We want to add a floor-standing hydraulic workshop press to the range, hand-pumped, for small garages and farm workshops. They use it to fit and remove bearings and bushes, drive out shafts and straighten bar. The hardest jobs our dealers see take about 17 tonnes. The user has to see the force in tonnes, and nobody should be able to pump the press past what it is built for. Plan on 1,500 a year. I'd like it to cost us no more than about 400 euros to make.

Work can be 480 mm wide and 750 mm tall, and shafts up to 120 mm across have to hang down through the table. The ram should travel at least 150 mm. I don't want more than 40 pumps to bring it down that far with no load, or more than 400 N on the handle at full force. It should go back up by itself. One person sets it up for short or tall jobs, lifting no more than 15 kg at a time.

Space is tight: a patch of floor 1 m wide and 0.6 m deep, with only the handle reaching out in front, and a 2.2 m ceiling with the handle right up. Keep it under 130 kg so two people can place it. It gets bolted to concrete with M12 anchors, in damp, dusty, unheated rooms. Any hydraulic connection a customer may have to renew should be G1/4, because that is what dealers stock. We may sell a clear screen later, so leave somewhere near the work to hang it.

The designer's answer:

**From 17 tonnes of work to 209 kN in the frame**

The hardest job takes 17 t, so I rate the press at 20 t, or 196 kN. The overload valve needs some room above the rating and opens at about 669 bar. On a 63 mm bore that is 66.9 MPa × 3,117 mm² = 209 kN, and every piece in the load path has to carry it. The sums below cover the posts, bed, head, cylinder plate and barrel; those for the other pieces, such as the pins, ram, ram cap and press blocks, and for the welds and threads must follow before release. The feet see only the weight and the push on the handle.

**A closed frame instead of an open throat**

A C-frame gives better access, but its column bends. With a 240 mm throat, two 10 mm plates would have to be about 320 mm deep, which is 50 kg per metre. Four 80 x 8 flat bars in a closed frame weigh 20 kg per metre and are pulled almost straight. Over a 1.4 m column the C-frame adds some 40 kg and breaks the 130 kg limit.

The posts stand 540 mm apart, two per side. Beside a 28 mm pin hole, each has (80 − 28) × 8 = 416 mm² left, so 52 kN gives 126 MPa. A rolled 120 mm channel on each side would also work, but it adds about 10 kg.

**A table that one person can shift**

The bed is two 12 mm plates, 134 mm apart, outside the posts. At the middle, 104.5 kN × 310 mm over a section modulus of 125,300 mm³ gives 259 MPa in S355. With 10 mm plates it would be 310 MPa, too near yield.

Each 27 mm pin runs through both plates and both posts. The load steps 11 mm sideways from plate to post, a moment of 575 Nm. In a through pin the front and rear moments balance. Four short pins would pass them to the 8 mm posts, at 670 MPa or more.

The six holes are 170 mm apart, less than the ram's 180 mm stroke, so no height of work falls between two settings. A winch would make resetting easy, but it costs money and isn't needed. The bed weighs about 24 kg, and its round spacers clear the posts by 2 mm, so it can tilt about 14 degrees. The user lifts one end at a time, about 12 kg. Raised 92 mm, that end can rest on its pin, pushed through the posts under the plates. R-clips behind the bed keep the pins in.

Two loose press blocks carry the work. Lugs under them limit their shift across the bed to 9 mm, so they always cover both plates.

**The head and the seat of the cylinder**

Two head plates, 198 mm deep and 10 mm thick, see 248 MPa. The 20 mm cylinder plate lies under their edges, so the ram's reaction presses it against them and does not hang on welds. Alone, this plate would bend at over 1,000 MPa beside its 81 mm hole. Two upright webs, 100 mm high, bring that to about 90 MPa.

The head plates lap the posts on the outside, and that offset tries to roll the joint. Two braces on the left and the pump plate on the right hold the posts against it.

**Bore, barrel and ram**

A 50 mm bore would need about 1,060 bar, beyond a stock 700 bar hose. An 80 mm bore needs 0.90 litre of oil for the stroke instead of 0.56, with a bigger tank and barrel. So the bore is 63 mm, at 629 bar when rated.

The barrel is 42CrMo4 tube, 80 mm outside. Its worst place is the outer thread with the ram fully out, at about 340 MPa equivalent, roughly half of yield. A ring nut under the cylinder plate takes the reaction, and a lock ring sits above it.

The ram is 48 mm across and hollow, to house its return spring. The spring pulls 190 N at home and 460 N at full stroke. Hooked ends would see about 1,130 MPa in bending, so the end coils are screwed onto threaded anchors instead. A wiper, felt filters in the guide's vents and hard chrome deal with dust and damp.

**Few pumps down, then a light handle**

With one small plunger, 150 mm of travel would take over 220 pumps. That rules out a bought single-speed jack under a sliding crosshead. I use a stepped plunger, 28 and 11 mm across, with a 22 mm stroke. Both stages together move the ram 616 × 22 / 3,117 = 4.3 mm a pump. At about 9 bar the large stage spills to the tank and the small one goes on alone, at 0.67 mm a pump.

At the overload setting the plunger needs 6.8 kN. The fulcrum is 30 mm behind it and the middle of the grip 566 mm in front, so the hand gives 6,830 × 30 / 596 = 344 N before friction. A 16 mm small plunger would halve the slow pumps, but its lever would rise to about 2.27 m, through the ceiling limit.

The lever's moment, up to 226 Nm, falls to the grip of two M12 bolts, 72 mm apart. That asks 3.1 kN of friction at each, and the tightening torque for it on coated faces is still to be worked out.

**Making 1,500 a year**

Cost and volume both favour stock sections over castings. Plates are laser-cut. Posts, braces and ties are sawn from flat bar. The frame is MIG-welded in a jig and powder-coated. This asks for square joints, holes wider than the plate is thick, and threads clear of seams.

Most round pieces are turned; the ram and plunger are then ground and chromed, and the release screw is hardened and ground. The valve block is milled from C45 flat bar with straight drillings, some of them plugged. The barrel's cap is welded on before the bore is honed, so the weld cannot distort the finished bore. The knob is die-cast zinc and the grip moulded TPE.

Gauge, hose, seals, balls, clips and fasteners are bought. The 700 bar hose sits just above the valve setting.

**Order of assembly**

1. Weld and coat the frame. Pass the welded bed in on end, turn it level round the posts, then pin and clip it.
2. Bolt on the feet and the accessory hook.
3. Build the cylinder with its spring, ram, guide and lock ring. Lower it through its plate, then fit the ring nut and ram cap.
4. Build the pump on its block and bolt it to the right side.
5. Fit lever, gauge and hose. Fill, bleed, and set the overload valve on a load cell. Then drive the steel ball into its cover plug.

**Check against the brief**

- Force for 17 t jobs: met, rated at 20 t.
- Force shown in tonnes: met, by the gauge.
- Overload limit: to be tested; it is calculated at 6% above the rating. One turn inward would take the valve past the hose's 700 bar, so a steel ball, driven into the key socket of its cover plug once the valve is set, locks the plug for good. The ball is soft steel, 5.5 mm across, and the socket 5 mm, so its sides flatten as it goes in, and it jams there and keeps any hex key out.
- Work 480 mm wide: met, 540 mm.
- Work 750 mm tall: met, 778 mm even above the press blocks' upright plates.
- Shafts of 120 mm through the table: met, 134 mm.
- Travel 150 mm: met, 180 mm.
- 40 pumps for 150 mm: to be tested with cold oil; 35 by displacement.
- Handle 400 N: to be tested; 344 N without friction.
- Self-return: to be tested. At home the spring has only some 40 N left after weight and estimated seal friction, so the last of the return is slow.
- Lift of 15 kg: met, about 12 kg with the press blocks taken off first.
- Floor 1 x 0.6 m: met, 0.85 m wide with feet 0.54 m deep.
- Ceiling 2.2 m: met, 1.99 m with the lever fully up.
- Mass 130 kg: met, 117 kg. Thinner head and bed plates would save weight but use up the strength margin.
- M12 anchors: met, 13 mm holes.
- G1/4 connections: met, at gauge and hose.
- Place for a screen: met, two keyholes in each bed plate.
- Damp and dust: to be tested.
- 400 euros: not costed. Stock sections, a pinned bed and a catalogue gauge and hose serve it, but parts and labour have to be priced at 1,500 a year before release.

Three weak spots remain. The return spring reaches about 680 MPa at full stroke, so its life needs a test. The seam between barrel and cap carries the full force and needs a proof test. The grip moves between about 1.5 and 1.95 m above the floor, a high reach for a short user. This stays open: either the pump moves down the post, with two braces taking its plate's place at the head, or the buyer confirms that the reach suits the users, which we have yet to ask.

design.py (build123d, millimetres) builds the pieces and their assembly, and ends with product, the parts list, where each made piece names the folder of its shop programs. Its other words: bodies: what moves as one, the first standing still; joins: how the copies of a body hold; joints: a tree, each at 0 in the pose drawn; after: joints that move first; holds_by: the pair that keeps a setting, or hand, or load; loose: taken away before the rest moves; stops: copies that meet at the end of a range; loops: pins that close a linkage; springs: their two ends; order: each copy with the way it comes from, and how far; show: about six seconds of the product at work; comes_out: pulls right out; bends: pressed aside as the other moves; in_place: wound, tied or threaded where it sits; yearly: how many are made in a year; spec: the ratings, loads, sizes and flows of such a product; turn: leaves its place by turning; fills: oil, gas, sand, potting or vacuum in a vessel, not drawn. Part 1 of 2:

FILE: design.py
"""Hydraulic H-frame workshop press, 20 t, with a two-stage hand pump."""
from math import asin, cos, degrees, hypot, pi, radians, sin, sqrt, tan

from build123d import *


M8_CLOSE, M8_CLEAR, M12_CLEAR = 8.5, 9, 13.5  # holes for screws
EDGE_BREAK = 0.3  # on cut edges that a hand meets, where the piece is not tumbled

# Frame
CLEAR_W, FRAME_D = 540, 132
POST_W, POST_T, POST_TOP = 80, 8, 1515
POST_X, POST_GAP = (CLEAR_W + POST_W) / 2, FRAME_D - 2 * POST_T
FRAME_W = CLEAR_W + 2 * POST_W
HOLE_D, HOLE_LOW, HOLE_PITCH, HOLES = 28, 270, 170, 6
PLATE_T, BED_T = 10, 12
HEAD_W, HEAD_H, HEAD_Z, HEAD_FLAT = 720, 198, 1380, 500
SHOULDER_ANGLE, SHOULDER_R = 18, 45
SEAT_W, SEAT_D, SEAT_T = 140, 160, 20  # the plate that carries the cylinder
WEB_H, WEB_X = 100, 60
HEAD_BRACE_Z = (1420, 1490)  # on the left they keep the head's lap welds from rolling, as the pump plate does on the right
STRIP_T, TIE_H = 5, 50
BRACE_H, BRACE_INSET, BRACE_Z, BOLT_SPAN = 40, 10, 800, 50
FOOT_W, FOOT_L, FOOT_H, FOOT_TOP, FOOT_ANGLE, FOOT_R = 75, 540, 76, 316, 55, 6
FOOT_X, POST_Z = (FRAME_W - FOOT_W) / 2, FOOT_H + STRIP_T
ANCHOR_D, ANCHOR_SPAN = 13, 486
FOOT_BOLT_SPAN = 64  # the soles and their bolts
RIB_W, RIB_T, RIB_L = 40, 3, 300
HOOK_W, HOOK_T, HOOK_Z, HOOK_UP, HOOK_DOWN, HOOK_OUT, HOOK_CORNER = 76, 3, 320, 27, 40, 45, 6
PEG_D, PEG_HOLE, PEG_L, PEG_X = 8, 8.2, 72, 27

# Bed
BED_H, BED_GAP, BED_FLAT, BED_PIN_UP, BED_LEVEL = 177, 134, 550, 78, 4
SPACER_D, SPACER_WALL = 42.4, 4  # round, so that the bed tilts and can be moved one end at a time
SPACER_X = CLEAR_W / 2 - 2 - SPACER_D / 2  # the spacers run on the uprights' inner edges
KEYHOLE_X, KEYHOLE_Z, KEYHOLE_D, KEYHOLE_SLOT, KEYHOLE_DROP = 212, 9, 20, 12, 18
PIN_D, PIN_L, PIN_COLLAR_D, PIN_COLLAR_L, PIN_GRIP_D, PIN_GRIP_L = 27, 175, 38, 6, 32, 52
PIN_HOLE_D, PIN_HOLE_Z = 3.5, -BED_GAP - 2 * BED_T - 5  # for the R-clip behind the bed
PIN_Z = HOLE_LOW + BED_LEVEL * HOLE_PITCH - (HOLE_D - PIN_D) / 2
BED_Z = PIN_Z - (HOLE_D - PIN_D) / 2
BED_TOP = BED_Z - BED_PIN_UP + BED_H
BASE_W, BASE_L, BASE_T, BASE_V, BASE_NOTCH_R, BASE_HOLE_SPAN, BASE_HOLE = 85, 176, 25, 26, 28, 130, (8, 12)
LUG_L, LUG_W = 60, 10  # two lugs under each block reach between the bed plates
LUG_Y = BED_GAP + BED_T - BASE_L / 2 - LUG_W / 2  # they stop the block while it still covers both plates
VEE_W, VEE_H, VEE_T, VEE_SIDE, VEE_TOP, VEE_NOTCH, VEE_X = 114, 78, 12, 51, 54, 9, 44

# Cylinder, heights on each piece from its own z = 0
CYLINDER_Z, STROKE = 1326, 180
BARREL_D, BARREL_L = 80, 262
BORE, BARREL_THREAD_L, GUIDE_THREAD, GUIDE_THREAD_L, GUIDE_L = 63, 72, 66, 22, 41
CAP_H, CAP_PORT_Z, CAP_PORT_X = 53, 20, 38
CAP_SPIGOT, REGISTER_D, REGISTER_L = 4, 63.6, 8  # the register centres the cap and is the run-out for honing
ROOT_D, ROOT_GAP, BEVEL_L = REGISTER_D + 1, 2, 4.5  # the seam is welded right through, with the cap's spigot as backing
SKIRT_D, SKIRT_CONE, DOME_D, DOME_Z, DOME_CORNER = 57, (3, 11), 40, 27, 3  # the cap is hollow, so that it swells with the barrel at the seam
NUT_D, NUT_H = 97, 38
LOCK_H, LOCK_PIN_R, LOCK_SPANNER, NUT_SPANNER = 16, 44.25, (5, 6), (6, 4)
FLANGE_D, FLANGE_T, VENT_D, VENT_R, GREASE_D, GREASE_Z = 76, 4, 6, 32.5, 50, (19, 22)
RAM_D, RAM_OUT = 48, 35
RAM_ROD, PISTON_D = RAM_D - 0.16, BORE - 0.2  # chrome adds 0.04 to the rod, and full pressure 0.05
RAM_L = RAM_OUT + BARREL_L - CAP_SPIGOT
PISTON_L = BARREL_L - CAP_SPIGOT - GUIDE_L - STROKE
RAM_BORE, RAM_FLOOR, SPIGOT_D, SPIGOT_L, SET_SCREW_Z = 36, 8, 32, 20, -10
SET_GROOVE_ROOT, SET_GROOVE_W, BOLT_SINK_D, BOLT_SEAT_Z = 29, 7, 23, -8
SEAL_ROOT, SEAL_W, SEAL_Z, BACKUP_T, BAND_ROOT, BAND_W, BAND_Z = 53, 10, RAM_L - 20, 2, 60, 10, RAM_L - 33
WIPER_D, WIPER_W, WIPER_Z, WIPER_MOUTH = 54, 4, 1 - FLANGE_T, 51
ANCHOR_THREAD, ANCHOR_PITCH, ANCHOR_L = 30, 4.5, 12.5  # the return spring's end coils are screwed onto two anchors
ANCHOR_PIN_D, ANCHOR_PIN_R, STUD_L, STUD_NECK, STUD_RELIEF, STUD_BORE = 4, 7.5, 11, 6.4, 2, 2.5
RAM_CAP_L, RAM_CAP_RIM_D, RAM_CAP_RIM_L = 42, 50, 15
GAUGE_D, GAUGE_T, GAUGE_UP, ADAPTOR_H, GAUGE_SWEEP = 106, 40, 94, 28, 270
G14, G14_PITCH, G14_CORE, G14_DEPTH = 13.16, 1.337, 11.8, 13  # G1/4 port, ISO 228
HOSE_D, HOSE_BORE, FERRULE_D, FERRULE_L, NIPPLE_HEX, END_L = 13, 5, 17, 35, 7, 62
ELBOW_Y, ELBOW_X, ELBOW_TILT = 38, 52, 20

# Pump, from the middle of the valve block's top
BLOCK_W, BLOCK_H, PUMP_Z = 100, 30, 1488
PUMP_X = FRAME_W / 2 + STRIP_T + BLOCK_W / 2
BOSS_D, BOSS_H = 40, 14
TANK_D, TANK_WALL, TANK_L = 88.9, 4, 226
TANK_TUBE_L = TANK_L - 0.5  # the bolt seats on the tie rod before the sawn tube meets the block
TANK_SPIGOT_D, TANK_SPIGOT_L, TANK_RING_ROOT, TANK_RING_W, TANK_RING_Z = 82.2, 12, 77.7, 4, -38
TANK_SEAT_D, TANK_SEAT_L, TANK_MOUTH_D, TANK_LEAD_IN = 82.5, 13, 84.5, 3  # bored for the ring
TANK_Z, TIE_ROD_D, TIE_ROD_L = -BLOCK_H - TANK_L, 12, TANK_L - TANK_SPIGOT_L
TIE_ROD_NECK, TIE_ROD_STUD, TIE_ROD_TAP = 6.2, (TIE_ROD_L + 2.5, TIE_ROD_L + 11), (6.8, 18, (8, 1.25, 14))
TOMMY_D, TOMMY_Z, OIL_LEVEL = 5, 30, -52
BRACKET_W, BRACKET_T, BRACKET_DROP, BRACKET_BOLT_Z = 96, 4, 54, -36
BRACKET_X = FRAME_W / 2 - BRACE_INSET - PUMP_X
MOUNT_W, MOUNT_H, MOUNT_SPAN, MOUNT_BOLT_Z = 120, 88, 72, -15  # the pump's upper bolts, whose grip holds it against the lever
HOUSING_D, HOUSING_TOP, SHANK_D = 36, 65, 25
LARGE_D, LARGE_L, SMALL_D, SMALL_L, PLUNGER_STROKE = 28, 10, 11, 31, 22
LARGE_FLOOR, HOUSING_THREAD, POCKET_D, POCKET_Z, FEED_R = 26, 18, 16, -6, 15
NOSE_Z, HOUSING_NECK = POCKET_Z + 1.6, 16.6  # the nose squeezes its ring by a fifth when the shoulder seats
NOSE_D, POCKET_TOP, POCKET_LEAD_IN = POCKET_D - 0.03, -3.2, 0.3  # a close fit, so that full pressure can't drive the ring past the nose
STOP_Z = LARGE_FLOOR + LARGE_L + PLUNGER_STROKE  # the plunger nut ends the upstroke here
STOP_THREAD, STOP_CORE, STOP_NECK, STOP_RELIEF, STOP_HEX, STOP_D, STOP_H = 30, 29, 28.6, 1.5, 32, 35, 3
STOP_FLOOR, LEAD_IN, AIR_HOLE = STOP_Z - 2, 1.2, (2, 5)
FEED_D, RING_GALLERY_H, BOSS_RING_D, BOSS_RING_W, BOSS_RING_H = 6.5, 6.5, 32.5, 2.5, 1.2
HOUSING_FEED_D, HOUSING_FEEDS = 4, PolarLocations(11.5, 4, 45)
HOUSING_SPANNER, HOUSING_SPANNER_Z, HOUSING_THREAD_Z = (5, 4), 20, (0, 8)
LARGE_ROD, SMALL_ROD, SHANK_ROD = LARGE_D - 0.06, SMALL_D - 0.04, SHANK_D - 0.2  # the two stages guide the plunger; its nut is only a stop
PLUNGER_L, TONGUE_W, TONGUE_UP, TONGUE_DOWN = 64, 19, 10, 23
LARGE_RING_ROOT, SMALL_RING_ROOT, RING_GROOVE_W, LARGE_RING_Z, SMALL_RING_Z = 23.2, 7.8, 4, 3, 2.5
PIVOT_D, LINK_L, LINK_W, LINK_Y, LINK_Z = 8, 67, 16, 31, 27
CLIP_PLAY = 0.8  # between a pin's clip and the welded fork
CLEVIS_D, CLEVIS_H, CLEVIS_BASE = 20, 37, 9
CRANK, LEVER_ANGLE = 30, 22
CHEEK_T, CHEEK_H, CHEEK_TAIL_R, CHEEK_L = 4, 30, 10, 55
SOCKET_H, SOCKET_W, SOCKET_FROM, SOCKET_TO, OVAL_WALL = 35, 20, 22, 145, 2
LEVER_H, LEVER_W, LEVER_FROM, LEVER_TO = 30, 15, 65, 617
LEVER_PIN_D, LEVER_PIN_HOLE, LEVER_PIN_Z = 5, 5.5, 112
GRIP_L, GRIP_WALL, GRIP_FIT, GRIP_PANEL = 107, 3, 1, (11, 85, 0.6)
KNOB_R, KNOB_HUB_D, KNOB_HUB_L, KNOB_RISE, KNOB_T, KNOB_X, KNOB_PIN_D, KNOB_PIN_Z = 32, 19, 12, 10, 6, 59.5, 3, 6

# Valves. The plunger's large stage draws past the inlet ball and feeds its small stage past the transfer ball; the small stage
# delivers past the outlet ball. Under load the large stage spills past the unloading ball, and the poppet limits the force
VALVE_Z, OVERLOAD_X, LINE_X, RELEASE_Y, FILLER_AT = -11, 1.5, 17, -20, (-31, 0)
INLET_TOP, INLET_SEAT, TRANSFER_SEAT, OUTLET_SEAT, RELIEF_SEAT, RELEASE_SEAT = -19, -33, -6, 13, -11, 25
INLET_BALL, TRANSFER_BALL, OUTLET_BALL, UNLOADING_BALL = 9, 5, 8, 6
PLUG_BALL, PLUG_SOCKET, PLUG_SOCKET_DEPTH = 5.5, 5, 4  # jams in the 5 mm key socket of the overload valve's cover plug, so that nobody can turn the valve up
SUCTION_D, SUCTION_BORE, SUCTION_L, SUCTION_THREAD, SUCTION_END, SUCTION_NECK, SUCTION_RELIEF = 14, 7, 205, 12, 9, 10.6, 2
CROSS_D, TRANSFER_D, RELEASE_D, RELEASE_LAND_D, UNLOADING_D, OVERLOAD_D = 6, 3, 3, 4, 4, 1.6
PLUG_L, ADJUSTER_L, ADJUSTER_Y, POPPET_D, POPPET_L, POPPET_NOSE, POPPET_FLANGE = 8, 6, -35, 8.85, 14, 4.5, 3.5
TAPER = 2 * tan(radians(30))  # valve cones, 60 and 90 degrees: diameters and heights of their ends; they meet the seat at z = 0
POPPET_CONE = OVERLOAD_D - 0.8 * TAPER, OVERLOAD_D + POPPET_NOSE * TAPER, -0.8, POPPET_NOSE
NEEDLE = RELEASE_LAND_D - 2, RELEASE_LAND_D + 3, -1, 1.5
STEM_D, STEM_L, RELEASE_THREAD, STEM_RING_ROOT, STEM_RING_W, STEM_RING_Z = 8, 52.5, (7, 15), 5.6, 2, 22
GLAND_THREAD_L, GLAND_NECK, GLAND_HEX, GLAND_HEX_L, COPPER_T = 8.5, 10.6, 17, 5, 1.5
GLAND_MOUTH_D, GLAND_LEAD_IN = 9, 1.5  # an 18 degree lead-in for the stem ring, ISO 3601-2
SPOT_D, SPOT_DEPTH, PORT_SEAL_T, OUTLET_PLUG_L = 18.5, 1, 1.5, 12  # spot faces centre the bonded seals of gland and outlet plug

# Drillings of the valve block: mouth, way in, drill, depth, thread as (size, pitch, length)
SIDE, UNDER = BLOCK_W / 2, -BLOCK_H - TANK_SPIGOT_L
PORT_X = SIDE - SPOT_DEPTH + PORT_SEAL_T
UP, DOWN, LEFT, RIGHT, FRONT, BACK = (0, 0, 1), (0, 0, -1), (-1, 0, 0), (1, 0, 0), (0, -1, 0), (0, 1, 0)
BLOCK_HOLES = {
    "housing thread": ((0, 0, BOSS_H), DOWN, 17, BOSS_H - POCKET_TOP, (HOUSING_THREAD, 1, BOSS_H + 1.6)),
    "small chamber": ((0, 0, BOSS_H), DOWN, 4, BOSS_H - VALVE_Z, None),
    "large chamber": ((-FEED_R, 0, UNDER), UP, FEED_D, BOSS_H - 3 - UNDER, None),
    "clevis screw": ((0, LINK_Y, 0), DOWN, 6.8, 17, (8, 1.25, 14)),
    "filler": ((*FILLER_AT, 0), DOWN, 10.5, -UNDER + 1, (12, 1.5, 13)),
    "inlet valve": ((-FEED_R, 0, UNDER), UP, 11, INLET_TOP - UNDER, (SUCTION_THREAD, 1, SUCTION_END + 2)),
    "tie rod": ((0, 0, UNDER), UP, 6.8, 17, (8, 1.25, 14)),
    "unloading return": ((-FEED_R, -24, UNDER), UP, 4, VALVE_Z - UNDER, None),
    "overload return": ((OVERLOAD_X, RELIEF_SEAT - 2.3, UNDER), UP, 4, VALVE_Z - UNDER, None),
    "release return": ((RELEASE_SEAT + 2.5, RELEASE_Y, UNDER), UP, 4, VALVE_Z - UNDER, None),
    "outlet spot face": ((SIDE, 0, VALVE_Z), LEFT, SPOT_D, SPOT_DEPTH, None),
    "outlet valve": ((SIDE, 0, VALVE_Z), LEFT, 10.5, SIDE - OUTLET_SEAT, (12, 1.5, 15)),
    "gland spot face": ((SIDE, RELEASE_Y, VALVE_Z), LEFT, SPOT_D, SPOT_DEPTH, None),
    "release valve": ((SIDE, RELEASE_Y, VALVE_Z), LEFT, 11, SIDE - RELEASE_SEAT, (12, 1, 20)),
    "unloading valve": ((-FEED_R, -SIDE, VALVE_Z), BACK, 9, SIDE + RELIEF_SEAT, (10, 1, 19)),
    "unloading seat": ((-FEED_R, -SIDE, VALVE_Z), BACK, UNLOADING_D, SIDE, None),
    "overload valve": ((OVERLOAD_X, -SIDE, VALVE_Z), BACK, 9, SIDE + RELIEF_SEAT, (10, 1, 19)),
    "hose port": ((LINE_X, SIDE, VALVE_Z), FRONT, G14_CORE, 17, (G14, G14_PITCH, G14_DEPTH)),
    "line gallery": ((LINE_X, SIDE, VALVE_Z), FRONT, 5.5, SIDE - RELEASE_Y + 2, None),
    "front bolt": ((-SIDE, -MOUNT_SPAN / 2, MOUNT_BOLT_Z), RIGHT, 10.2, 19, (12, 1.75, 16)),
    "rear bolt": ((-SIDE, MOUNT_SPAN / 2, MOUNT_BOLT_Z), RIGHT, 10.2, 19, (12, 1.75, 16)),
}
BLOCK_SEATS = {  # the seats that hold full pressure are reamed; those of the valves are then coined with their own ball or cone
    "housing seat": ((0, 0, BOSS_H), DOWN, POCKET_D, BOSS_H - POCKET_Z, None),
    "outlet seat": ((SIDE, 0, VALVE_Z), LEFT, CROSS_D, SIDE - TRANSFER_SEAT, None),
    "release seat": ((SIDE, RELEASE_Y, VALVE_Z), LEFT, RELEASE_D, SIDE - LINE_X, None),
}
DEEP_SEATS = {  # these start at the floors of their valve bores, 56 and 39 in, and are coined likewise
    "transfer seat": ((TRANSFER_SEAT, 0, VALVE_Z), LEFT, TRANSFER_D, TRANSFER_SEAT + FEED_R, None),
    "overload seat": ((OVERLOAD_X, RELIEF_SEAT, VALVE_Z), BACK, OVERLOAD_D, -RELIEF_SEAT, None),
}
CAP_HOLES = {
    "gauge port": ((0, 0, CAP_H), DOWN, G14_CORE, 16, (G14, G14_PITCH, G14_DEPTH)),
    "anchor stud": ((0, 0, DOME_Z + STUD_L - 1), DOWN, 6.8, STUD_L + 4, (8, 1.25, STUD_L + 2)),
    "port seat": ((BARREL_D / 2, 0, CAP_PORT_Z), LEFT, 22, BARREL_D / 2 - CAP_PORT_X, None),
    "hose port": ((CAP_PORT_X, 0, CAP_PORT_Z), LEFT, G14_CORE, 15.5, (G14, G14_PITCH, G14_DEPTH)),
    "hose passage": ((CAP_PORT_X, 0, CAP_PORT_Z), LEFT, 5.5, CAP_PORT_X - DOME_D / 2 + 2, None),
}


def seated(ball, hole):
    """How far a ball's centre stands off the round edge that it lies on."""
    return sqrt(ball**2 - hole**2) / 2


def sprung(ball, name):
    """How far a spring's end stands off the centre of its ball."""
    wire, outer = SPRINGS[name][:2]
    return seated(ball, outer - 2 * wire)


# Springs: wire, outside, active coils, free length. The return spring pulls 190 N at home and 460 N at full stroke
SPRINGS = {"Return spring": (4, 35, 58, 232), "Inlet spring": (0.4, 8.4, 5, 10.3), "Transfer spring": (0.3, 4.8, 12, 17),
           "Outlet spring": (0.8, 8, 12, 23.5), "Unloading spring": (0.9, 6.8, 7, 22.5), "Overload spring": (1.6, 8.4, 6, 19.8)}
INITIAL_TENSION = 100  # newtons, wound into the return spring's closed coils
INLET_Z = INLET_SEAT + seated(INLET_BALL, SUCTION_BORE)
TRANSFER_X = TRANSFER_SEAT + seated(TRANSFER_BALL, TRANSFER_D)
OUTLET_X = OUTLET_SEAT + seated(OUTLET_BALL, CROSS_D)
UNLOADING_Y = RELIEF_SEAT - seated(UNLOADING_BALL, UNLOADING_D)
SPRING_ENDS = {
    "Return spring": ((0, 0, RAM_FLOOR - RAM_OUT + ANCHOR_L), (0, 0, BARREL_L + DOME_Z - ANCHOR_L)),  # without its coils on the anchors
    "Inlet spring": ((-FEED_R, 0, INLET_Z + sprung(INLET_BALL, "Inlet spring")), (-FEED_R, 0, INLET_TOP)),
    "Transfer spring": ((TRANSFER_X + sprung(TRANSFER_BALL, "Transfer spring"), 0, VALVE_Z),
                        (OUTLET_X - sprung(OUTLET_BALL, "Transfer spring"), 0, VALVE_Z)),
    "Outlet spring": ((OUTLET_X + sprung(OUTLET_BALL, "Outlet spring"), 0, VALVE_Z), (PORT_X - OUTLET_PLUG_L, 0, VALVE_Z)),
    "Unloading spring": ((-FEED_R, UNLOADING_Y - sprung(UNLOADING_BALL, "Unloading spring"), VALVE_Z), (-FEED_R, ADJUSTER_Y, VALVE_Z)),
    "Overload spring": ((OVERLOAD_X, RELIEF_SEAT - POPPET_NOSE - POPPET_FLANGE, VALVE_Z), (OVERLOAD_X, ADJUSTER_Y, VALVE_Z)),
}


def fitted(name):
    start, end = SPRING_ENDS[name]
    return (Vector(end) - Vector(start)).length


def fulcrum(angle):
    """y and z of the pin at the link's top, with the lever raised by the angle."""
    y = CRANK * cos(radians(angle))
    return y, LINK_Z + sqrt(LINK_L**2 - (LINK_Y - y)**2)


def plunger_pin(angle):
    return fulcrum(angle)[1] + CRANK * sin(radians(angle))


def lever_angle(lift):
    """The lever's angle with the plunger this far off its floor."""
    angle = 0
    for _ in range(5):
        angle = degrees(asin((LARGE_FLOOR + PLUNGER_L + lift - fulcrum(angle)[1]) / CRANK))
    return angle


LEVER_LOW, LEVER_HIGH = lever_angle(0), lever_angle(PLUNGER_STROKE)
FOOT_KNEE = FOOT_TOP / 2 + (FOOT_H - STRIP_T) / tan(radians(FOOT_ANGLE))
# Middle lines of the bent pieces
FOOT_LINE = [(-FOOT_L / 2, STRIP_T / 2), (-FOOT_KNEE, STRIP_T / 2), (-FOOT_TOP / 2, FOOT_H - STRIP_T / 2),
             (FOOT_TOP / 2, FOOT_H - STRIP_T / 2), (FOOT_KNEE, STRIP_T / 2), (FOOT_L / 2, STRIP_T / 2)]
HOOK_LINE = [(HOOK_OUT, HOOK_T / 2 - HOOK_DOWN), (HOOK_T / 2, HOOK_T / 2 - HOOK_DOWN), (HOOK_T / 2, HOOK_UP)]
BRACKET_LINE = [(BRACKET_W / 2, -BRACKET_T / 2), (BRACKET_X + BRACKET_T / 2, -BRACKET_T / 2), (BRACKET_X + BRACKET_T / 2, -BRACKET_DROP)]
ON_FLOOR = (Align.CENTER, Align.CENTER, Align.MIN)
ON_EDGE = (Align.CENTER, Align.MIN)
CUT = Mode.SUBTRACT


# Features that many pieces share
def rod(d, z0, z1, mode=Mode.ADD):
    with Locations((0, 0, z0)):
        Cylinder(d / 2, z1 - z0, align=ON_FLOOR, mode=mode)


def cone(d0, d1, z0, z1, mode=Mode.ADD):
    with Locations((0, 0, z0)):
        Cone(d0 / 2, d1 / 2, z1 - z0, align=ON_FLOOR, mode=mode)


def hexagon(flats, z0, z1, mode=Mode.ADD):
    outline = Face(Wire.make_polygon([Vector(flats / sqrt(3), 0, z0).rotate(Axis.Z, 60 * k) for k in range(6)]))
    extrude(outline, z1 - z0, dir=UP, mode=mode)


def groove(root, z0, width):
    add(Pos(0, 0, z0) * (Solid.make_cylinder(root, width) - Solid.make_cylinder(root / 2, width)), mode=CUT)


def drill(at, along, d, depth, thread=None):
    with Locations(Plane(at, z_dir=along)):
        Cylinder(d / 2, depth, align=ON_FLOOR, mode=CUT)
        if thread:
            Cylinder(thread[0] / 2, thread[2], align=ON_FLOOR, mode=CUT)


def point_of(d):
    """Length of the 140 degree point on drills under 6; larger ones are flat-bottomed, for seats and springs."""
    return d / 2 * tan(radians(20)) if d < 6 else 0


def drill_all(table):
    for mouth, way, d, depth, thread in table.values():
        drill(mouth, way, d, depth, thread)
        if point_of(d):
            with Locations(Plane(mouth, z_dir=way)):
                cone(d, 0, depth, depth + point_of(d), CUT)


def rims(builder, *places):
    """The round edges with the given (diameter, height)."""
    return [e for e in builder.edges().filter_by(GeomType.CIRCLE)
            if any(abs(2 * e.radius - d) + abs(e.arc_center.Z - z) < 0.01 for d, z in places)]


def break_edges(builder):
    """Chamfers the outline and the holes of a flat piece, on both sides."""
    sides = builder.faces().sort_by(Axis.Z)
    chamfer(sides[0].edges() + sides[-1].edges(), EDGE_BREAK)


def bar(length, width, thickness, hole=0, span=0, y=0):
    """A sawn flat bar along x, with a pair of holes if asked."""
    with BuildPart() as p:
        Box(length, width, thickness, align=ON_FLOOR)
        if hole:
            with Locations((-span / 2, y), (span / 2, y)):
                Hole(hole / 2)
    return p.part


def ring(outside, bore, height):
    with BuildPart() as p:
        rod(outside, 0, height)
        Hole(bore / 2)
    return p.part


def bent(line, thickness, radius, width):
    with BuildPart() as p:
        with BuildSketch(Plane.XZ):
            with BuildLine():
                FilletPolyline(*line, radius=radius + thickness / 2)
            trace(line_width=thickness)
        extrude(amount=width / 2, both=True)
    return p.part


def shouldered(width, height, flat):
    """Outline of the head and bed plates."""
    side = height - (width - flat) / 2 * tan(radians(SHOULDER_ANGLE))
    with BuildSketch() as s:
        Polygon((-width / 2, 0), (width / 2, 0), (width / 2, side), (flat / 2, height), (-flat / 2, height), (-width / 2, side), align=None)
        fillet(s.vertices().filter_by_position(Axis.Y, 1, height), SHOULDER_R)
    return s.sketch


def oval_tube(height, width, start, end):
    with BuildPart() as p:
        with BuildSketch(Plane.XY.offset(start)):
            SlotOverall(height, width)
            SlotOverall(height - 2 * OVAL_WALL, width - 2 * OVAL_WALL, mode=CUT)
        extrude(amount=end - start)
    return p.part


# Frame
def make_upright():
    with BuildPart() as p:
        with BuildSketch():
            Rectangle(POST_W, POST_TOP - POST_Z, align=ON_EDGE)
            with Locations(*[(0, HOLE_LOW - POST_Z + k * HOLE_PITCH) for k in range(HOLES)]):
                Circle(HOLE_D / 2, mode=CUT)
        extrude(amount=POST_T)
        break_edges(p)
    return p.part


def make_head_plate():
    with BuildPart() as p:
        extrude(shouldered(HEAD_W, HEAD_H, HEAD_FLAT), PLATE_T)
        break_edges(p)
    return p.part


def make_cylinder_plate():
    with BuildPart() as p:
        Box(SEAT_W, SEAT_D, SEAT_T, align=ON_FLOOR)
        Hole((BARREL_D + 1) / 2)
    return p.part


def make_head_web():
    return bar(FRAME_D, WEB_H, POST_T)


def make_tie():
    with BuildPart() as p:
        add(bar(FRAME_W, TIE_H, STRIP_T))
        break_edges(p)
    return p.part


def make_sole():
    return bar(FRAME_D, POST_W, STRIP_T, M12_CLEAR, FOOT_BOLT_SPAN, POST_X - FOOT_X)


def make_brace():
    return bar(POST_GAP, BRACE_H, POST_T)


def make_tapped_brace():
    return bar(POST_GAP, BRACE_H, POST_T, 8, BOLT_SPAN)  # M8


def make_pump_plate():
    return bar(MOUNT_W, MOUNT_H, STRIP_T, M12_CLEAR, MOUNT_SPAN, MOUNT_H / 2 + MOUNT_BOLT_Z)


def make_foot():
    with BuildPart() as p:
        add(bent(FOOT_LINE, STRIP_T, FOOT_R, FOOT_W))
        chamfer((p.faces().filter_by(Axis.X) + p.faces().filter_by(Axis.Y)).edges(), EDGE_BREAK)
        with GridLocations(ANCHOR_SPAN, 0, 2, 1):
            Hole(ANCHOR_D / 2)
        with GridLocations(FOOT_BOLT_SPAN, 0, 2, 1):
            Hole(M12_CLEAR / 2)
    return p.part


def make_foot_rib():
    with BuildPart() as p:
        with BuildSketch(Plane.YZ):
            Rectangle(RIB_W, RIB_W, align=ON_EDGE)
            with Locations((0, RIB_T)):
                Rectangle(RIB_W - 2 * RIB_T, RIB_W, align=ON_EDGE, mode=CUT)
        extrude(amount=RIB_L / 2, both=True)
        with GridLocations(FOOT_BOLT_SPAN, 0, 2, 1):
            Hole(M12_CLEAR / 2)
    return p.part


def make_hook():
    with BuildPart() as p:
        add(bent(HOOK_LINE, HOOK_T, HOOK_T, HOOK_W))
        fillet(p.edges().filter_by(Axis.X).group_by(Axis.Z)[-1] + p.edges().filter_by(Axis.Z).group_by(Axis.X)[-1], HOOK_CORNER)
        for y in (-BOLT_SPAN / 2, BOLT_SPAN / 2):
            drill((0, y, 0), RIGHT, M8_CLEAR, HOOK_T)
        drill((PEG_X, 0, -HOOK_DOWN), UP, PEG_HOLE, HOOK_T)
    return p.part


def make_peg():
    with BuildPart() as p:
        rod(PEG_D, 0, PEG_L)
    return p.part


# Bed
def make_bed_plate():
    with BuildPart() as p:
        with BuildSketch() as s:
            add(shouldered(FRAME_W, BED_H, BED_FLAT).moved(Pos(0, -BED_PIN_UP)))
            fillet(s.vertices().group_by(Axis.Y)[0], 8)
            with GridLocations(2 * POST_X, 0, 2, 1):
                Circle(HOLE_D / 2, mode=CUT)
            with Locations((-KEYHOLE_X, KEYHOLE_Z), (KEYHOLE_X, KEYHOLE_Z)):
                Circle(KEYHOLE_D / 2, mode=CUT)
                SlotCenterPoint((0, -KEYHOLE_DROP / 2), (0, 0), KEYHOLE_SLOT, mode=CUT)
        extrude(amount=BED_T)
        break_edges(p)
    return p.part


def make_bed_spacer():
    return ring(SPACER_D, SPACER_D - 2 * SPACER_WALL, BED_GAP)


def make_bed_pin():
    with BuildPart() as p:
        rod(PIN_D, -PIN_L, 0)
        rod(PIN_COLLAR_D, 0, PIN_COLLAR_L)
        rod(PIN_GRIP_D, 0, PIN_GRIP_L)
        chamfer(rims(p, (PIN_D, -PIN_L), (PIN_GRIP_D, PIN_GRIP_L)), 2.5)
        chamfer(rims(p, (PIN_COLLAR_D, 0), (PIN_COLLAR_D, PIN_COLLAR_L)), 0.5)
        drill((-PIN_D / 2, 0, PIN_HOLE_Z), RIGHT, PIN_HOLE_D, PIN_D)
    return p.part


def make_block_base():
    with BuildPart() as p:
        with BuildSketch() as s:
            Rectangle(BASE_W, BASE_L, align=(Align.MIN, Align.CENTER))
            with Locations((BASE_W, 0)):
                RegularPolygon(BASE_V, 4, mode=CUT)
            fillet(s.vertices().sort_by_distance((BASE_W - BASE_V, 0))[0], 4)
            Circle(BASE_NOTCH_R, mode=CUT)
        extrude(amount=BASE_T)
        for y in (-BASE_HOLE_SPAN / 2, BASE_HOLE_SPAN / 2):
            drill((BASE_W, y, BASE_T / 2), LEFT, *BASE_HOLE)
    return p.part


def make_block_lug():
    return bar(LUG_L, LUG_W, LUG_W)


def make_vee_plate():
    with BuildPart() as p:
        with BuildSketch() as s:
            half = [(VEE_W / 2, 0), (VEE_W / 2, VEE_SIDE), (VEE_TOP / 2, VEE_H), (VEE_NOTCH + 1, VEE_H)]
            Polygon(*half, (0, VEE_H - VEE_NOTCH - 1), *[(-x, y) for x, y in reversed(half)], align=None)
            fillet(s.vertices().filter_by_position(Axis.X, -1, 1), 2)
        extrude(amount=VEE_T)
    return p.part


# Cylinder
def make_barrel():
    with BuildPart() as p:
        rod(BARREL_D, 0, BARREL_L)  # M80 x 2 at the lower end
        Hole(BORE / 2)
        rod(GUIDE_THREAD, 0, GUIDE_THREAD_L + 4, CUT)  # M66 x 1.5 and its relief
        cone(BORE + 1.4, BORE, GUIDE_THREAD_L + 4, GUIDE_THREAD_L + 7, CUT)  # lead-in for the seal
        chamfer(rims(p, (BARREL_D, 0)), 1.5)
        rod(REGISTER_D, BARREL_L - REGISTER_L, BARREL_L, CUT)
        cone(BORE, REGISTER_D, BARREL_L - REGISTER_L - 1, BARREL_L - REGISTER_L, CUT)
        chamfer(rims(p, (BARREL_D, BARREL_L)), (BARREL_D - ROOT_D) / 2, BEVEL_L, reference=p.faces().sort_by(Axis.Z)[-1])
    return p.part


def make_barrel_cap():
    with BuildPart() as p:
        rod(BARREL_D, ROOT_GAP + BEVEL_L, CAP_H)
        cone(ROOT_D, BARREL_D, ROOT_GAP, ROOT_GAP + BEVEL_L)
        rod(ROOT_D, 0, ROOT_GAP)
        rod(REGISTER_D - 0.1, -CAP_SPIGOT, 0)
        rod(SKIRT_D, -CAP_SPIGOT, SKIRT_CONE[0], CUT)
        cone(SKIRT_D, DOME_D, *SKIRT_CONE, CUT)
        rod(DOME_D, 0, DOME_Z, CUT)
        chamfer(rims(p, (DOME_D, DOME_Z)), DOME_CORNER)
        chamfer(rims(p, (BARREL_D, CAP_H)), 1.5)
        drill_all(CAP_HOLES)
    return p.part


def ring_nut(height):
    with BuildPart() as p:
        add(ring(NUT_D, BARREL_D, height))  # M80 x 2
        chamfer(rims(p, (NUT_D, 0), (NUT_D, height)), 1)
    return p.part


def make_ring_nut():
    with BuildPart() as p:
        add(ring_nut(NUT_H))
        drill((0, NUT_D / 2, NUT_H / 2), FRONT, *NUT_SPANNER)  # for a hook spanner
    return p.part


def make_lock_ring():
    with BuildPart() as p:
        add(ring_nut(LOCK_H))
        for y in (-LOCK_PIN_R, LOCK_PIN_R):  # for a tubular pin spanner that passes over the barrel
            drill((0, y, LOCK_H), DOWN, *LOCK_SPANNER)
    return p.part


def make_guide():
    with BuildPart() as p:
        rod(FLANGE_D, -FLANGE_T, 0)
        rod(GUIDE_THREAD, 3, GUIDE_THREAD_L)  # M66 x 1.5
        rod(BORE - 0.1, 0, GUIDE_L)
        Hole(RAM_D / 2)
        chamfer(rims(p, (GUIDE_THREAD, GUIDE_THREAD_L), (BORE - 0.1, GUIDE_L), (RAM_D, GUIDE_L)), 1)
        rod(WIPER_D, WIPER_Z, WIPER_Z + WIPER_W, CUT)
        rod(WIPER_MOUTH, -FLANGE_T, WIPER_Z, CUT)
        chamfer(rims(p, (FLANGE_D, -FLANGE_T), (WIPER_MOUTH, -FLANGE_T)), EDGE_BREAK)
        rod(GREASE_D, *GREASE_Z, CUT)  # packed with grease
        with PolarLocations(VENT_R, 2):  # spanner holes, which then take the barrel's vent filters
            Hole(VENT_D / 2)
    return p.part


def make_ram():
    with BuildPart() as p:
        rod(SPIGOT_D - 0.2, -SPIGOT_L, 0)
        rod(RAM_ROD, 0, RAM_L)
        rod(PISTON_D, RAM_L - PISTON_L, RAM_L)
        chamfer(rims(p, (SPIGOT_D - 0.2, -SPIGOT_L), (RAM_ROD, 0), (PISTON_D, RAM_L)), 1)
        groove(SEAL_ROOT, SEAL_Z, SEAL_W)
        groove(BAND_ROOT, BAND_Z, BAND_W)
        groove(SET_GROOVE_ROOT, SET_SCREW_Z - SET_GROOVE_W / 2, SET_GROOVE_W)
        rod(RAM_BORE, RAM_FLOOR, RAM_L, CUT)
        Hole(M8_CLOSE / 2)
        rod(BOLT_SINK_D, -SPIGOT_L, BOLT_SEAT_Z, CUT)
    return p.part


def anchor(bore):
    """A plug that is wound into the return spring with a pin spanner; it seats on its face at z = 0."""
    with BuildPart() as p:
        add(ring(ANCHOR_THREAD, bore, ANCHOR_L))
        with PolarLocations(ANCHOR_PIN_R, 2):
            Hole(ANCHOR_PIN_D / 2)
    return p.part


def make_ram_anchor():
    return anchor(8)  # M8


def make_cap_anchor():
    with BuildPart() as p:
        add(anchor(STUD_BORE))
        rod(STUD_NECK, -STUD_RELIEF, 0)
        rod(8, -STUD_L, -STUD_RELIEF)  # M8
        chamfer(rims(p, (8, -STUD_L)), 0.8)
        Hole(STUD_BORE / 2)  # leads the oil to the gauge
    return p.part


def make_ram_cap():
    with BuildPart() as p:
        rod(RAM_D, -RAM_CAP_L, 0)
        rod(RAM_CAP_RIM_D, -RAM_CAP_L, RAM_CAP_RIM_L - RAM_CAP_L)  # knurled
        chamfer(rims(p, (RAM_D, 0), (RAM_CAP_RIM_D, -RAM_CAP_L)), 1)
        rod(SPIGOT_D, -SPIGOT_L - 1, 0, CUT)
        drill((-RAM_D / 2, 0, SET_SCREW_Z), RIGHT, 6, 10)  # M6
    return p.part


# Pump
def make_valve_block():
    with BuildPart() as p:
        with Locations((0, 0, -BLOCK_H)):
            Box(BLOCK_W, BLOCK_W, BLOCK_H, align=ON_FLOOR)
        chamfer(p.edges(), EDGE_BREAK)
        rod(BOSS_D, 0, BOSS_H)
        rod(TANK_SPIGOT_D, UNDER, -BLOCK_H)
        chamfer(rims(p, (TANK_SPIGOT_D, UNDER)), 1)
        add(Pos(0, 0, TANK_RING_Z) * ring(BLOCK_W, TANK_RING_ROOT, TANK_RING_W), mode=CUT)
        add(Pos(0, 0, BOSS_H - BOSS_RING_H) * ring(BOSS_RING_D + BOSS_RING_W, BOSS_RING_D - BOSS_RING_W, BOSS_RING_H), mode=CUT)
        rod(LARGE_D, BOSS_H - RING_GALLERY_H, BOSS_H, CUT)
        drill_all(BLOCK_HOLES | BLOCK_SEATS | DEEP_SEATS)
        chamfer(rims(p, (POCKET_D, POCKET_TOP)), POCKET_LEAD_IN)
        with Locations(Plane((RELEASE_SEAT, RELEASE_Y, VALVE_Z), z_dir=RIGHT)):
            cone(*NEEDLE, CUT)
    return p.part


def make_housing():
    with BuildPart() as p:
        rod(HOUSING_D, BOSS_H, HOUSING_TOP)
        rod(HOUSING_NECK, HOUSING_THREAD_Z[1], BOSS_H)
        rod(HOUSING_THREAD, *HOUSING_THREAD_Z)  # M18 x 1
        cone(NOSE_D, HOUSING_THREAD, HOUSING_THREAD_Z[0] - 1, HOUSING_THREAD_Z[0])
        rod(NOSE_D, NOSE_Z, HOUSING_THREAD_Z[0])
        chamfer(rims(p, (HOUSING_D, HOUSING_TOP)), 0.5)
        Hole(SMALL_D / 2)
        rod(LARGE_D, LARGE_FLOOR, HOUSING_TOP, CUT)
        rod(STOP_THREAD, STOP_FLOOR, HOUSING_TOP, CUT)  # M30 x 1 and its relief
        cone(LARGE_D, STOP_CORE, STOP_FLOOR - LEAD_IN, STOP_FLOOR, CUT)
        cone(SMALL_D, SMALL_D + 1.2, LARGE_FLOOR - 1.5, LARGE_FLOOR, CUT)
        for feed in HOUSING_FEEDS:
            drill(feed.position + (0, 0, BOSS_H), UP, HOUSING_FEED_D, LARGE_FLOOR - BOSS_H)
        drill((0, HOUSING_D / 2, HOUSING_SPANNER_Z), FRONT, *HOUSING_SPANNER)  # for a hook spanner
        drill((0, HOUSING_D / 2, STOP_Z - 1), FRONT, *AIR_HOLE)  # vents the room over the large stage
    return p.part


def make_plunger_nut():
    with BuildPart() as p:
        hexagon(STOP_HEX, 0, STOP_H)
        rod(STOP_D, 0, STOP_H, Mode.INTERSECT)
        rod(STOP_NECK, -STOP_RELIEF, 0)
        rod(STOP_THREAD, STOP_Z - HOUSING_TOP, -STOP_RELIEF)  # M30 x 1
        chamfer(rims(p, (STOP_THREAD, STOP_Z - HOUSING_TOP)), 0.6)
        Hole(SHANK_D / 2)
    return p.part


def make_plunger():
    with BuildPart() as p:
        rod(SHANK_ROD, 0, PLUNGER_L + TONGUE_UP)
        rod(LARGE_ROD, 0, LARGE_L)
        rod(SMALL_ROD, -SMALL_L, 0)
        chamfer(rims(p, (LARGE_ROD, 0), (SMALL_ROD, -SMALL_L)), 0.5)
        groove(LARGE_RING_ROOT, LARGE_RING_Z, RING_GROOVE_W)
        groove(SMALL_RING_ROOT, SMALL_RING_Z - SMALL_L, RING_GROOVE_W)
        with Locations((0, 0, PLUNGER_L - TONGUE_DOWN)), GridLocations(TONGUE_W + 10, 0, 2, 1):
            Box(10, LARGE_D, TONGUE_DOWN + TONGUE_UP, align=ON_FLOOR, mode=CUT)
        drill((-LARGE_D / 2, 0, PLUNGER_L), RIGHT, PIVOT_D, LARGE_D)
    return p.part


def make_clevis():
    with BuildPart() as p:
        Box(SOCKET_W + 2 * CHEEK_T, CLEVIS_D, CLEVIS_H, align=ON_FLOOR)
        with Locations((0, 0, CLEVIS_BASE)):
            Box(SOCKET_W, CLEVIS_D, CLEVIS_H, align=ON_FLOOR, mode=CUT)
        Hole(M8_CLOSE / 2)
        drill((-SOCKET_W, 0, LINK_Z), RIGHT, PIVOT_D, 2 * SOCKET_W)
    return p.part


def make_link():
    return bar(LINK_L + LINK_W, LINK_W, TONGUE_W, PIVOT_D, LINK_L)


def make_cheek():
    with BuildPart() as p:
        with BuildSketch() as s:
            with BuildLine():
                Polyline((-CRANK, -CHEEK_TAIL_R), (0, -CHEEK_H / 2), (SOCKET_FROM, -CHEEK_H / 2), (CHEEK_L, -CHEEK_TAIL_R),
                         (CHEEK_L, CHEEK_TAIL_R), (SOCKET_FROM, CHEEK_H / 2), (0, CHEEK_H / 2), (-CRANK, CHEEK_TAIL_R))
                CenterArc((-CRANK, 0), CHEEK_TAIL_R, 90, 180)
            make_face()
            fillet(s.vertices().group_by(Axis.X)[-1], 4)
            with Locations((0, 0), (-CRANK, 0)):
                Circle(PIVOT_D / 2, mode=CUT)
        extrude(amount=CHEEK_T)
    return p.part


def make_socket():
    with BuildPart() as p:
        add(oval_tube(SOCKET_H, SOCKET_W, SOCKET_FROM, SOCKET_TO))
        drill((-SOCKET_H / 2, 0, LEVER_PIN_Z), RIGHT, LEVER_PIN_HOLE, SOCKET_H)
    return p.part


def make_lever():
    with BuildPart() as p:
        add(oval_tube(LEVER_H, LEVER_W, LEVER_FROM, LEVER_TO))
        drill((-LEVER_H / 2, 0, LEVER_PIN_Z), RIGHT, LEVER_PIN_HOLE, LEVER_H)
    return p.part


def make_grip():
    with BuildPart() as p:
        with BuildSketch(Plane.XY.offset(GRIP_WALL - GRIP_L)):
            SlotOverall(LEVER_H + 2 * GRIP_WALL, LEVER_W + 2 * GRIP_WALL)
        extrude(amount=GRIP_L)
        fillet(p.faces().sort_by(Axis.Z)[-1].edges(), 2.5)
        with BuildSketch():
            SlotOverall(LEVER_H - GRIP_FIT, LEVER_W - GRIP_FIT)
        extrude(amount=-GRIP_L, mode=CUT)
        with BuildSketch(Plane.XZ), Locations((-LEVER_H / 2 - GRIP_WALL - 2, GRIP_WALL - GRIP_L / 2)), GridLocations(0, 8, 1, 11):
            Circle(3)  # finger ribs
        extrude(amount=LEVER_W, both=True, mode=CUT)
        width, length, depth = GRIP_PANEL
        for side in (Plane.XZ, Plane.XZ.rotated((0, 0, 180))):
            with BuildSketch(side.offset(LEVER_W / 2 + GRIP_WALL)), Locations((0, GRIP_WALL - GRIP_L / 2)):
                SlotOverall(length, width, rotation=90)  # a sunk panel in each side
            extrude(amount=-depth, mode=CUT)
    return p.part


def make_tank_tube():
    with BuildPart() as p:
        add(ring(TANK_D, TANK_D - 2 * TANK_WALL, TANK_TUBE_L))
        rod(TANK_SEAT_D, TANK_TUBE_L - TANK_SEAT_L, TANK_TUBE_L, CUT)
        cone(TANK_SEAT_D, TANK_MOUTH_D, TANK_TUBE_L - TANK_LEAD_IN, TANK_TUBE_L, CUT)
    return p.part


def make_tank_bracket():
    with BuildPart() as p:
        add(bent(BRACKET_LINE, BRACKET_T, BRACKET_T, BRACKET_W))
        with BuildSketch():
            Circle(BRACKET_W / 2)
            Rectangle(-BRACKET_X, BRACKET_W, align=(Align.MAX, Align.CENTER))
        extrude(amount=-BRACKET_DROP, mode=Mode.INTERSECT)
        Hole(M8_CLOSE / 2)
        for y in (-BOLT_SPAN / 2, BOLT_SPAN / 2):
            drill((BRACKET_X, y, BRACKET_BOLT_Z), RIGHT, M8_CLEAR, BRACKET_T)
    return p.part


def make_tie_rod():
    with BuildPart() as p:
        rod(TIE_ROD_D, 0, TIE_ROD_L)
        rod(TIE_ROD_NECK, TIE_ROD_L, TIE_ROD_STUD[0])
        rod(8, *TIE_ROD_STUD)  # M8
        chamfer(rims(p, (8, TIE_ROD_STUD[1])), 0.8)
        drill((0, 0, 0), UP, *TIE_ROD_TAP)
        drill((-TIE_ROD_D / 2, 0, TOMMY_Z), RIGHT, TOMMY_D, TIE_ROD_D)  # for a tommy bar
    return p.part


def make_suction_tube():
    with BuildPart() as p:
        rod(SUCTION_THREAD, 0, SUCTION_L)  # M12 x 1 at both ends
        rod(SUCTION_D, SUCTION_END, SUCTION_L - SUCTION_END)
        for z in (SUCTION_END - SUCTION_RELIEF, SUCTION_L - SUCTION_END):
            groove(SUCTION_NECK, z, SUCTION_RELIEF)
        chamfer(rims(p, (SUCTION_THREAD, 0), (SUCTION_THREAD, SUCTION_L)), 0.7)
        Hole(SUCTION_BORE / 2)
    return p.part


def make_poppet():
    with BuildPart() as p:
        cone(*POPPET_CONE)
        rod(POPPET_D, POPPET_NOSE, POPPET_NOSE + POPPET_FLANGE)
        rod(4.8, POPPET_NOSE, POPPET_L)
    return p.part


def make_release_screw():
    with BuildPart() as p:
        cone(*NEEDLE)
        rod(NEEDLE[1], NEEDLE[3], RELEASE_THREAD[0])
        rod(12, *RELEASE_THREAD)  # M12 x 1
        rod(STEM_D - 0.1, RELEASE_THREAD[1], STEM_L)
        chamfer(rims(p, (12, RELEASE_THREAD[0]), (12, RELEASE_THREAD[1]), (STEM_D - 0.1, STEM_L)), 0.7)
        groove(STEM_RING_ROOT, STEM_RING_Z, STEM_RING_W)
        drill((-STEM_D, 0, KNOB_X - RELEASE_SEAT + KNOB_PIN_Z), RIGHT, KNOB_PIN_D, 2 * STEM_D)
    return p.part


def make_gland():
    with BuildPart() as p:
        hexagon(GLAND_HEX, 0, GLAND_HEX_L)
        rod(12, -GLAND_THREAD_L, -2)  # M12 x 1
        rod(GLAND_NECK, -2, 0)
        chamfer(rims(p, (12, -GLAND_THREAD_L)), 0.7)
        Hole(STEM_D / 2)
        cone(GLAND_MOUTH_D, STEM_D, -GLAND_THREAD_L, GLAND_LEAD_IN - GLAND_THREAD_L, CUT)
    return p.part


def knob_casting():
    with BuildPart() as p:
        with BuildSketch(Plane.XZ) as section:
            hub, top = KNOB_HUB_D / 2, KNOB_HUB_L + KNOB_T
            Polygon((0, 0), (hub - 0.4, 0), (hub, KNOB_HUB_L), (KNOB_R + 2, KNOB_HUB_L + KNOB_RISE),
                    (KNOB_R + 2, top + KNOB_RISE), (hub, top), (0, top), align=None)
            fillet(section.vertices().sort_by_distance((hub, KNOB_HUB_L))[0], 1)
        revolve()
        with BuildSketch() as arms:
            Circle(hub + 3)
            with PolarLocations(KNOB_R / 2, 3):
                RectangleRounded(KNOB_R + 1, 13, 4)
            fillet([v for v in arms.vertices() if abs(hypot(v.X, v.Y) - hub - 3) < 0.01], 5)
        extrude(amount=top + KNOB_RISE, taper=1.5, mode=Mode.INTERSECT)
    return p.part


def make_knob():
    with BuildPart() as p:
        add(knob_casting())
        Hole(STEM_D / 2)
        drill((-KNOB_HUB_D, 0, KNOB_PIN_Z), RIGHT, KNOB_PIN_D, 2 * KNOB_HUB_D)
    return p.part


def make_spring(name):
    wire, outer = SPRINGS[name][:2]
    return ring(outer, outer - 2 * wire, fitted(name))


# Bought parts
def hex_bolt(d, length, flats, head):
    with BuildPart() as p:
        hexagon(flats, 0, head)
        rod(d, -length, 0)
    return p.part


def hex_nut(d, flats, height):
    with BuildPart() as p:
        hexagon(flats, 0, height)
        Hole(d / 2)
    return p.part

def socket_screw(d, length, key, head_d=0, head=0):
    """A cap screw, or without a head a set screw or plug."""
    with BuildPart() as p:
        rod(d, -length, 0)
        if head:
            rod(head_d, 0, head)
        hexagon(key, head - 0.4 * d, head, CUT)
    return p.part


def o_ring(bore, cord):
    return Torus((bore + cord) / 2, cord / 2)


def clevis_pin(d, length, grip, root):
    with BuildPart() as p:
        rod(1.5 * d, 0, 0.4 * d)
        rod(d - 0.05, -length, 0)
        groove(root, -grip - CLIP_PLAY - 0.75, 0.75)
    return p.part


def make_pin_clip():
    with BuildPart() as p:
        with BuildLine() as wire:
            FilletPolyline((0, -24), (0, 36), (17, 36), (17, 24), (12, 14), (16, 0), (12, -14), (17, -25), radius=6)
        with BuildSketch(Plane(wire.line @ 0, z_dir=BACK)):
            Circle(1.5)
        sweep(path=wire.line)
    return p.part


def make_wiper():
    with BuildPart() as p:
        with BuildSketch(Plane.XZ):
            lip, inner, outer, h = RAM_ROD / 2 - 0.2, RAM_D / 2 + 0.5, WIPER_D / 2, WIPER_W - 0.3
            Polygon((outer, 0), (outer, h), (inner, h), (inner, 0), (lip, -2.5), (lip + 0.5, -2.5), (inner + 0.9, 0), align=None)
        revolve()
    return p.part


def make_piston_seal():
    with BuildPart() as p:
        with BuildSketch(Plane.XZ):
            inner, outer, h = SEAL_ROOT / 2, BORE / 2, SEAL_W - BACKUP_T - 0.5
            Polygon((inner, 0), (outer, 0), (outer, 3), (outer + 0.6, h), (outer - 0.6, h), (outer - 1.5, 3), (inner + 1.5, 3), (inner + 1, h), (inner, h), align=None)
        revolve()
    return p.part


def make_plug_ball():  # soft, and flattened by the key socket that it is driven into
    with BuildPart() as p:
        Sphere(PLUG_BALL / 2)
        hexagon(PLUG_SOCKET, -PLUG_BALL, PLUG_BALL, Mode.INTERSECT)
    return p.part


def make_strainer():  # its gauze is left out
    with BuildPart() as p:
        rod(SUCTION_D, -12, SUCTION_END)
        rod(SUCTION_THREAD, -1, SUCTION_END, CUT)
        rod(9, -11, 0, CUT)
        for way in (RIGHT, BACK):
            drill(Vector(0, 0, -6) - Vector(way) * 8, way, 6, 16)
    return p.part


def make_breather():
    with BuildPart() as p:
        hexagon(15, 0, 6)
        rod(12, -10, 0)
        rod(4, OIL_LEVEL - 15, 0)  # dipstick, marked for the ram at home
        groove(3, OIL_LEVEL, 1)
        with Locations((3.5, 0)):
            Hole(1)
    return p.part


def make_nipple():
    with BuildPart() as p:
        hexagon(19, 0, NIPPLE_HEX)
        rod(G14, -11, NIPPLE_HEX + 10)
        Hole(HOSE_BORE / 2)
    return p.part


def make_hose_end():
    with BuildPart() as p:
        hexagon(17, 2, 21)
        rod(9, 21, END_L - FERRULE_L)
        rod(FERRULE_D, END_L - FERRULE_L, END_L)
        rod(G14, 0, 10, CUT)
        rod(HOSE_D, END_L - 10, END_L, CUT)
        Hole(HOSE_BORE / 2)
    return p.part


def make_hose_elbow():
    with BuildPart() as p:
        hexagon(17, 2, 21)
        with BuildLine() as path:
            FilletPolyline((0, 0, 0), (0, 0, ELBOW_Y), (-ELBOW_X, 0, ELBOW_Y), radius=14)
        with Locations(Plane((-ELBOW_X, 0, ELBOW_Y), z_dir=RIGHT)):
            Cylinder(FERRULE_D / 2, FERRULE_L, align=ON_FLOOR)
        for d, mode in ((9, Mode.ADD), (HOSE_BORE, CUT)):
            with BuildSketch():
                Circle(d / 2)
            sweep(path=path.line, mode=mode)
        rod(G14, 0, 10, CUT)
        drill((-ELBOW_X, 0, ELBOW_Y), RIGHT, HOSE_D, 10)
    return p.part


def make_hose():  # its run behind the head, which bends no tighter than R90
    start, end = Vector(CAP_PORT_X + NIPPLE_HEX + END_L, 0, CYLINDER_Z + BARREL_L + CAP_PORT_Z), (ELBOW * Pos(-ELBOW_X, 0, ELBOW_Y)).position
    inward = ELBOW.x_axis.direction
    with BuildPart() as p:
        with BuildLine() as path:
            Line(start - (10, 0, 0), start)
            Bezier(start, start + (67, 0, 0), (237, 60, 1603), (341, 96, 1602), end - inward * 104, end)
            Line(end, end + inward * 10)
        with BuildSketch(Plane(start - (10, 0, 0), z_dir=RIGHT)):
            Circle(HOSE_D / 2)
            Circle(HOSE_BORE / 2, mode=CUT)
        sweep(path=path.line)
    return p.part


def make_gauge_adaptor():
    with BuildPart() as p:
        rod(G14, -11, 0)
        hexagon(17, 0, ADAPTOR_H - 8)
        rod(16, 0, ADAPTOR_H - 4)
        rod(G14, ADAPTOR_H - 16, ADAPTOR_H, CUT)
        Hole(2)
    return p.part


def make_gauge_stem():
    with BuildPart() as p:
        rod(G14, -16, 0)
        Box(14, 14, GAUGE_UP - ADAPTOR_H - GAUGE_D / 2, align=ON_FLOOR)
        drill((0, 0, -16), UP, 3, 20)
    return p.part


def make_gauge_case():  # tube and movement are left out
    with BuildPart() as p:
        rod(GAUGE_D, -GAUGE_T / 2, GAUGE_T / 2)
        fillet(p.edges().filter_by(GeomType.CIRCLE), 4)
        rod(GAUGE_D - 12, 10, 18, CUT)
        rod(GAUGE_D - 15, 10, GAUGE_T / 2, CUT)
        with BuildSketch(Plane.XY.offset(10)), PolarLocations(31, 21, -45, GAUGE_SWEEP, endpoint=True):
            Rectangle(8, 1.2)  # scale
        extrude(amount=-0.5, mode=CUT)
        rod(3, 4, 10, CUT)
    return p.part


def make_gauge_ring():
    with BuildPart() as p:
        rod(GAUGE_D - 12, 10, 16)
        cone(GAUGE_D - 32, GAUGE_D - 16, 10, 16, CUT)
    return p.part


def make_gauge_pointer():
    with BuildPart() as p:
        with BuildSketch(Plane.XY.offset(11)):
            Polygon((-9, -2), (33, -0.4), (33, 0.4), (-9, 2), align=None)
            Circle(4)
        extrude(amount=1)
        rod(2.9, 4, 11)
    return p.part


def facing(at, way, x=None):
    """The place of a piece whose own z points that way."""
    return Location(Plane(at, x_dir=x, z_dir=way))


CYLINDER, PUMP = Pos(0, 0, CYLINDER_Z), Pos(PUMP_X, 0, PUMP_Z)
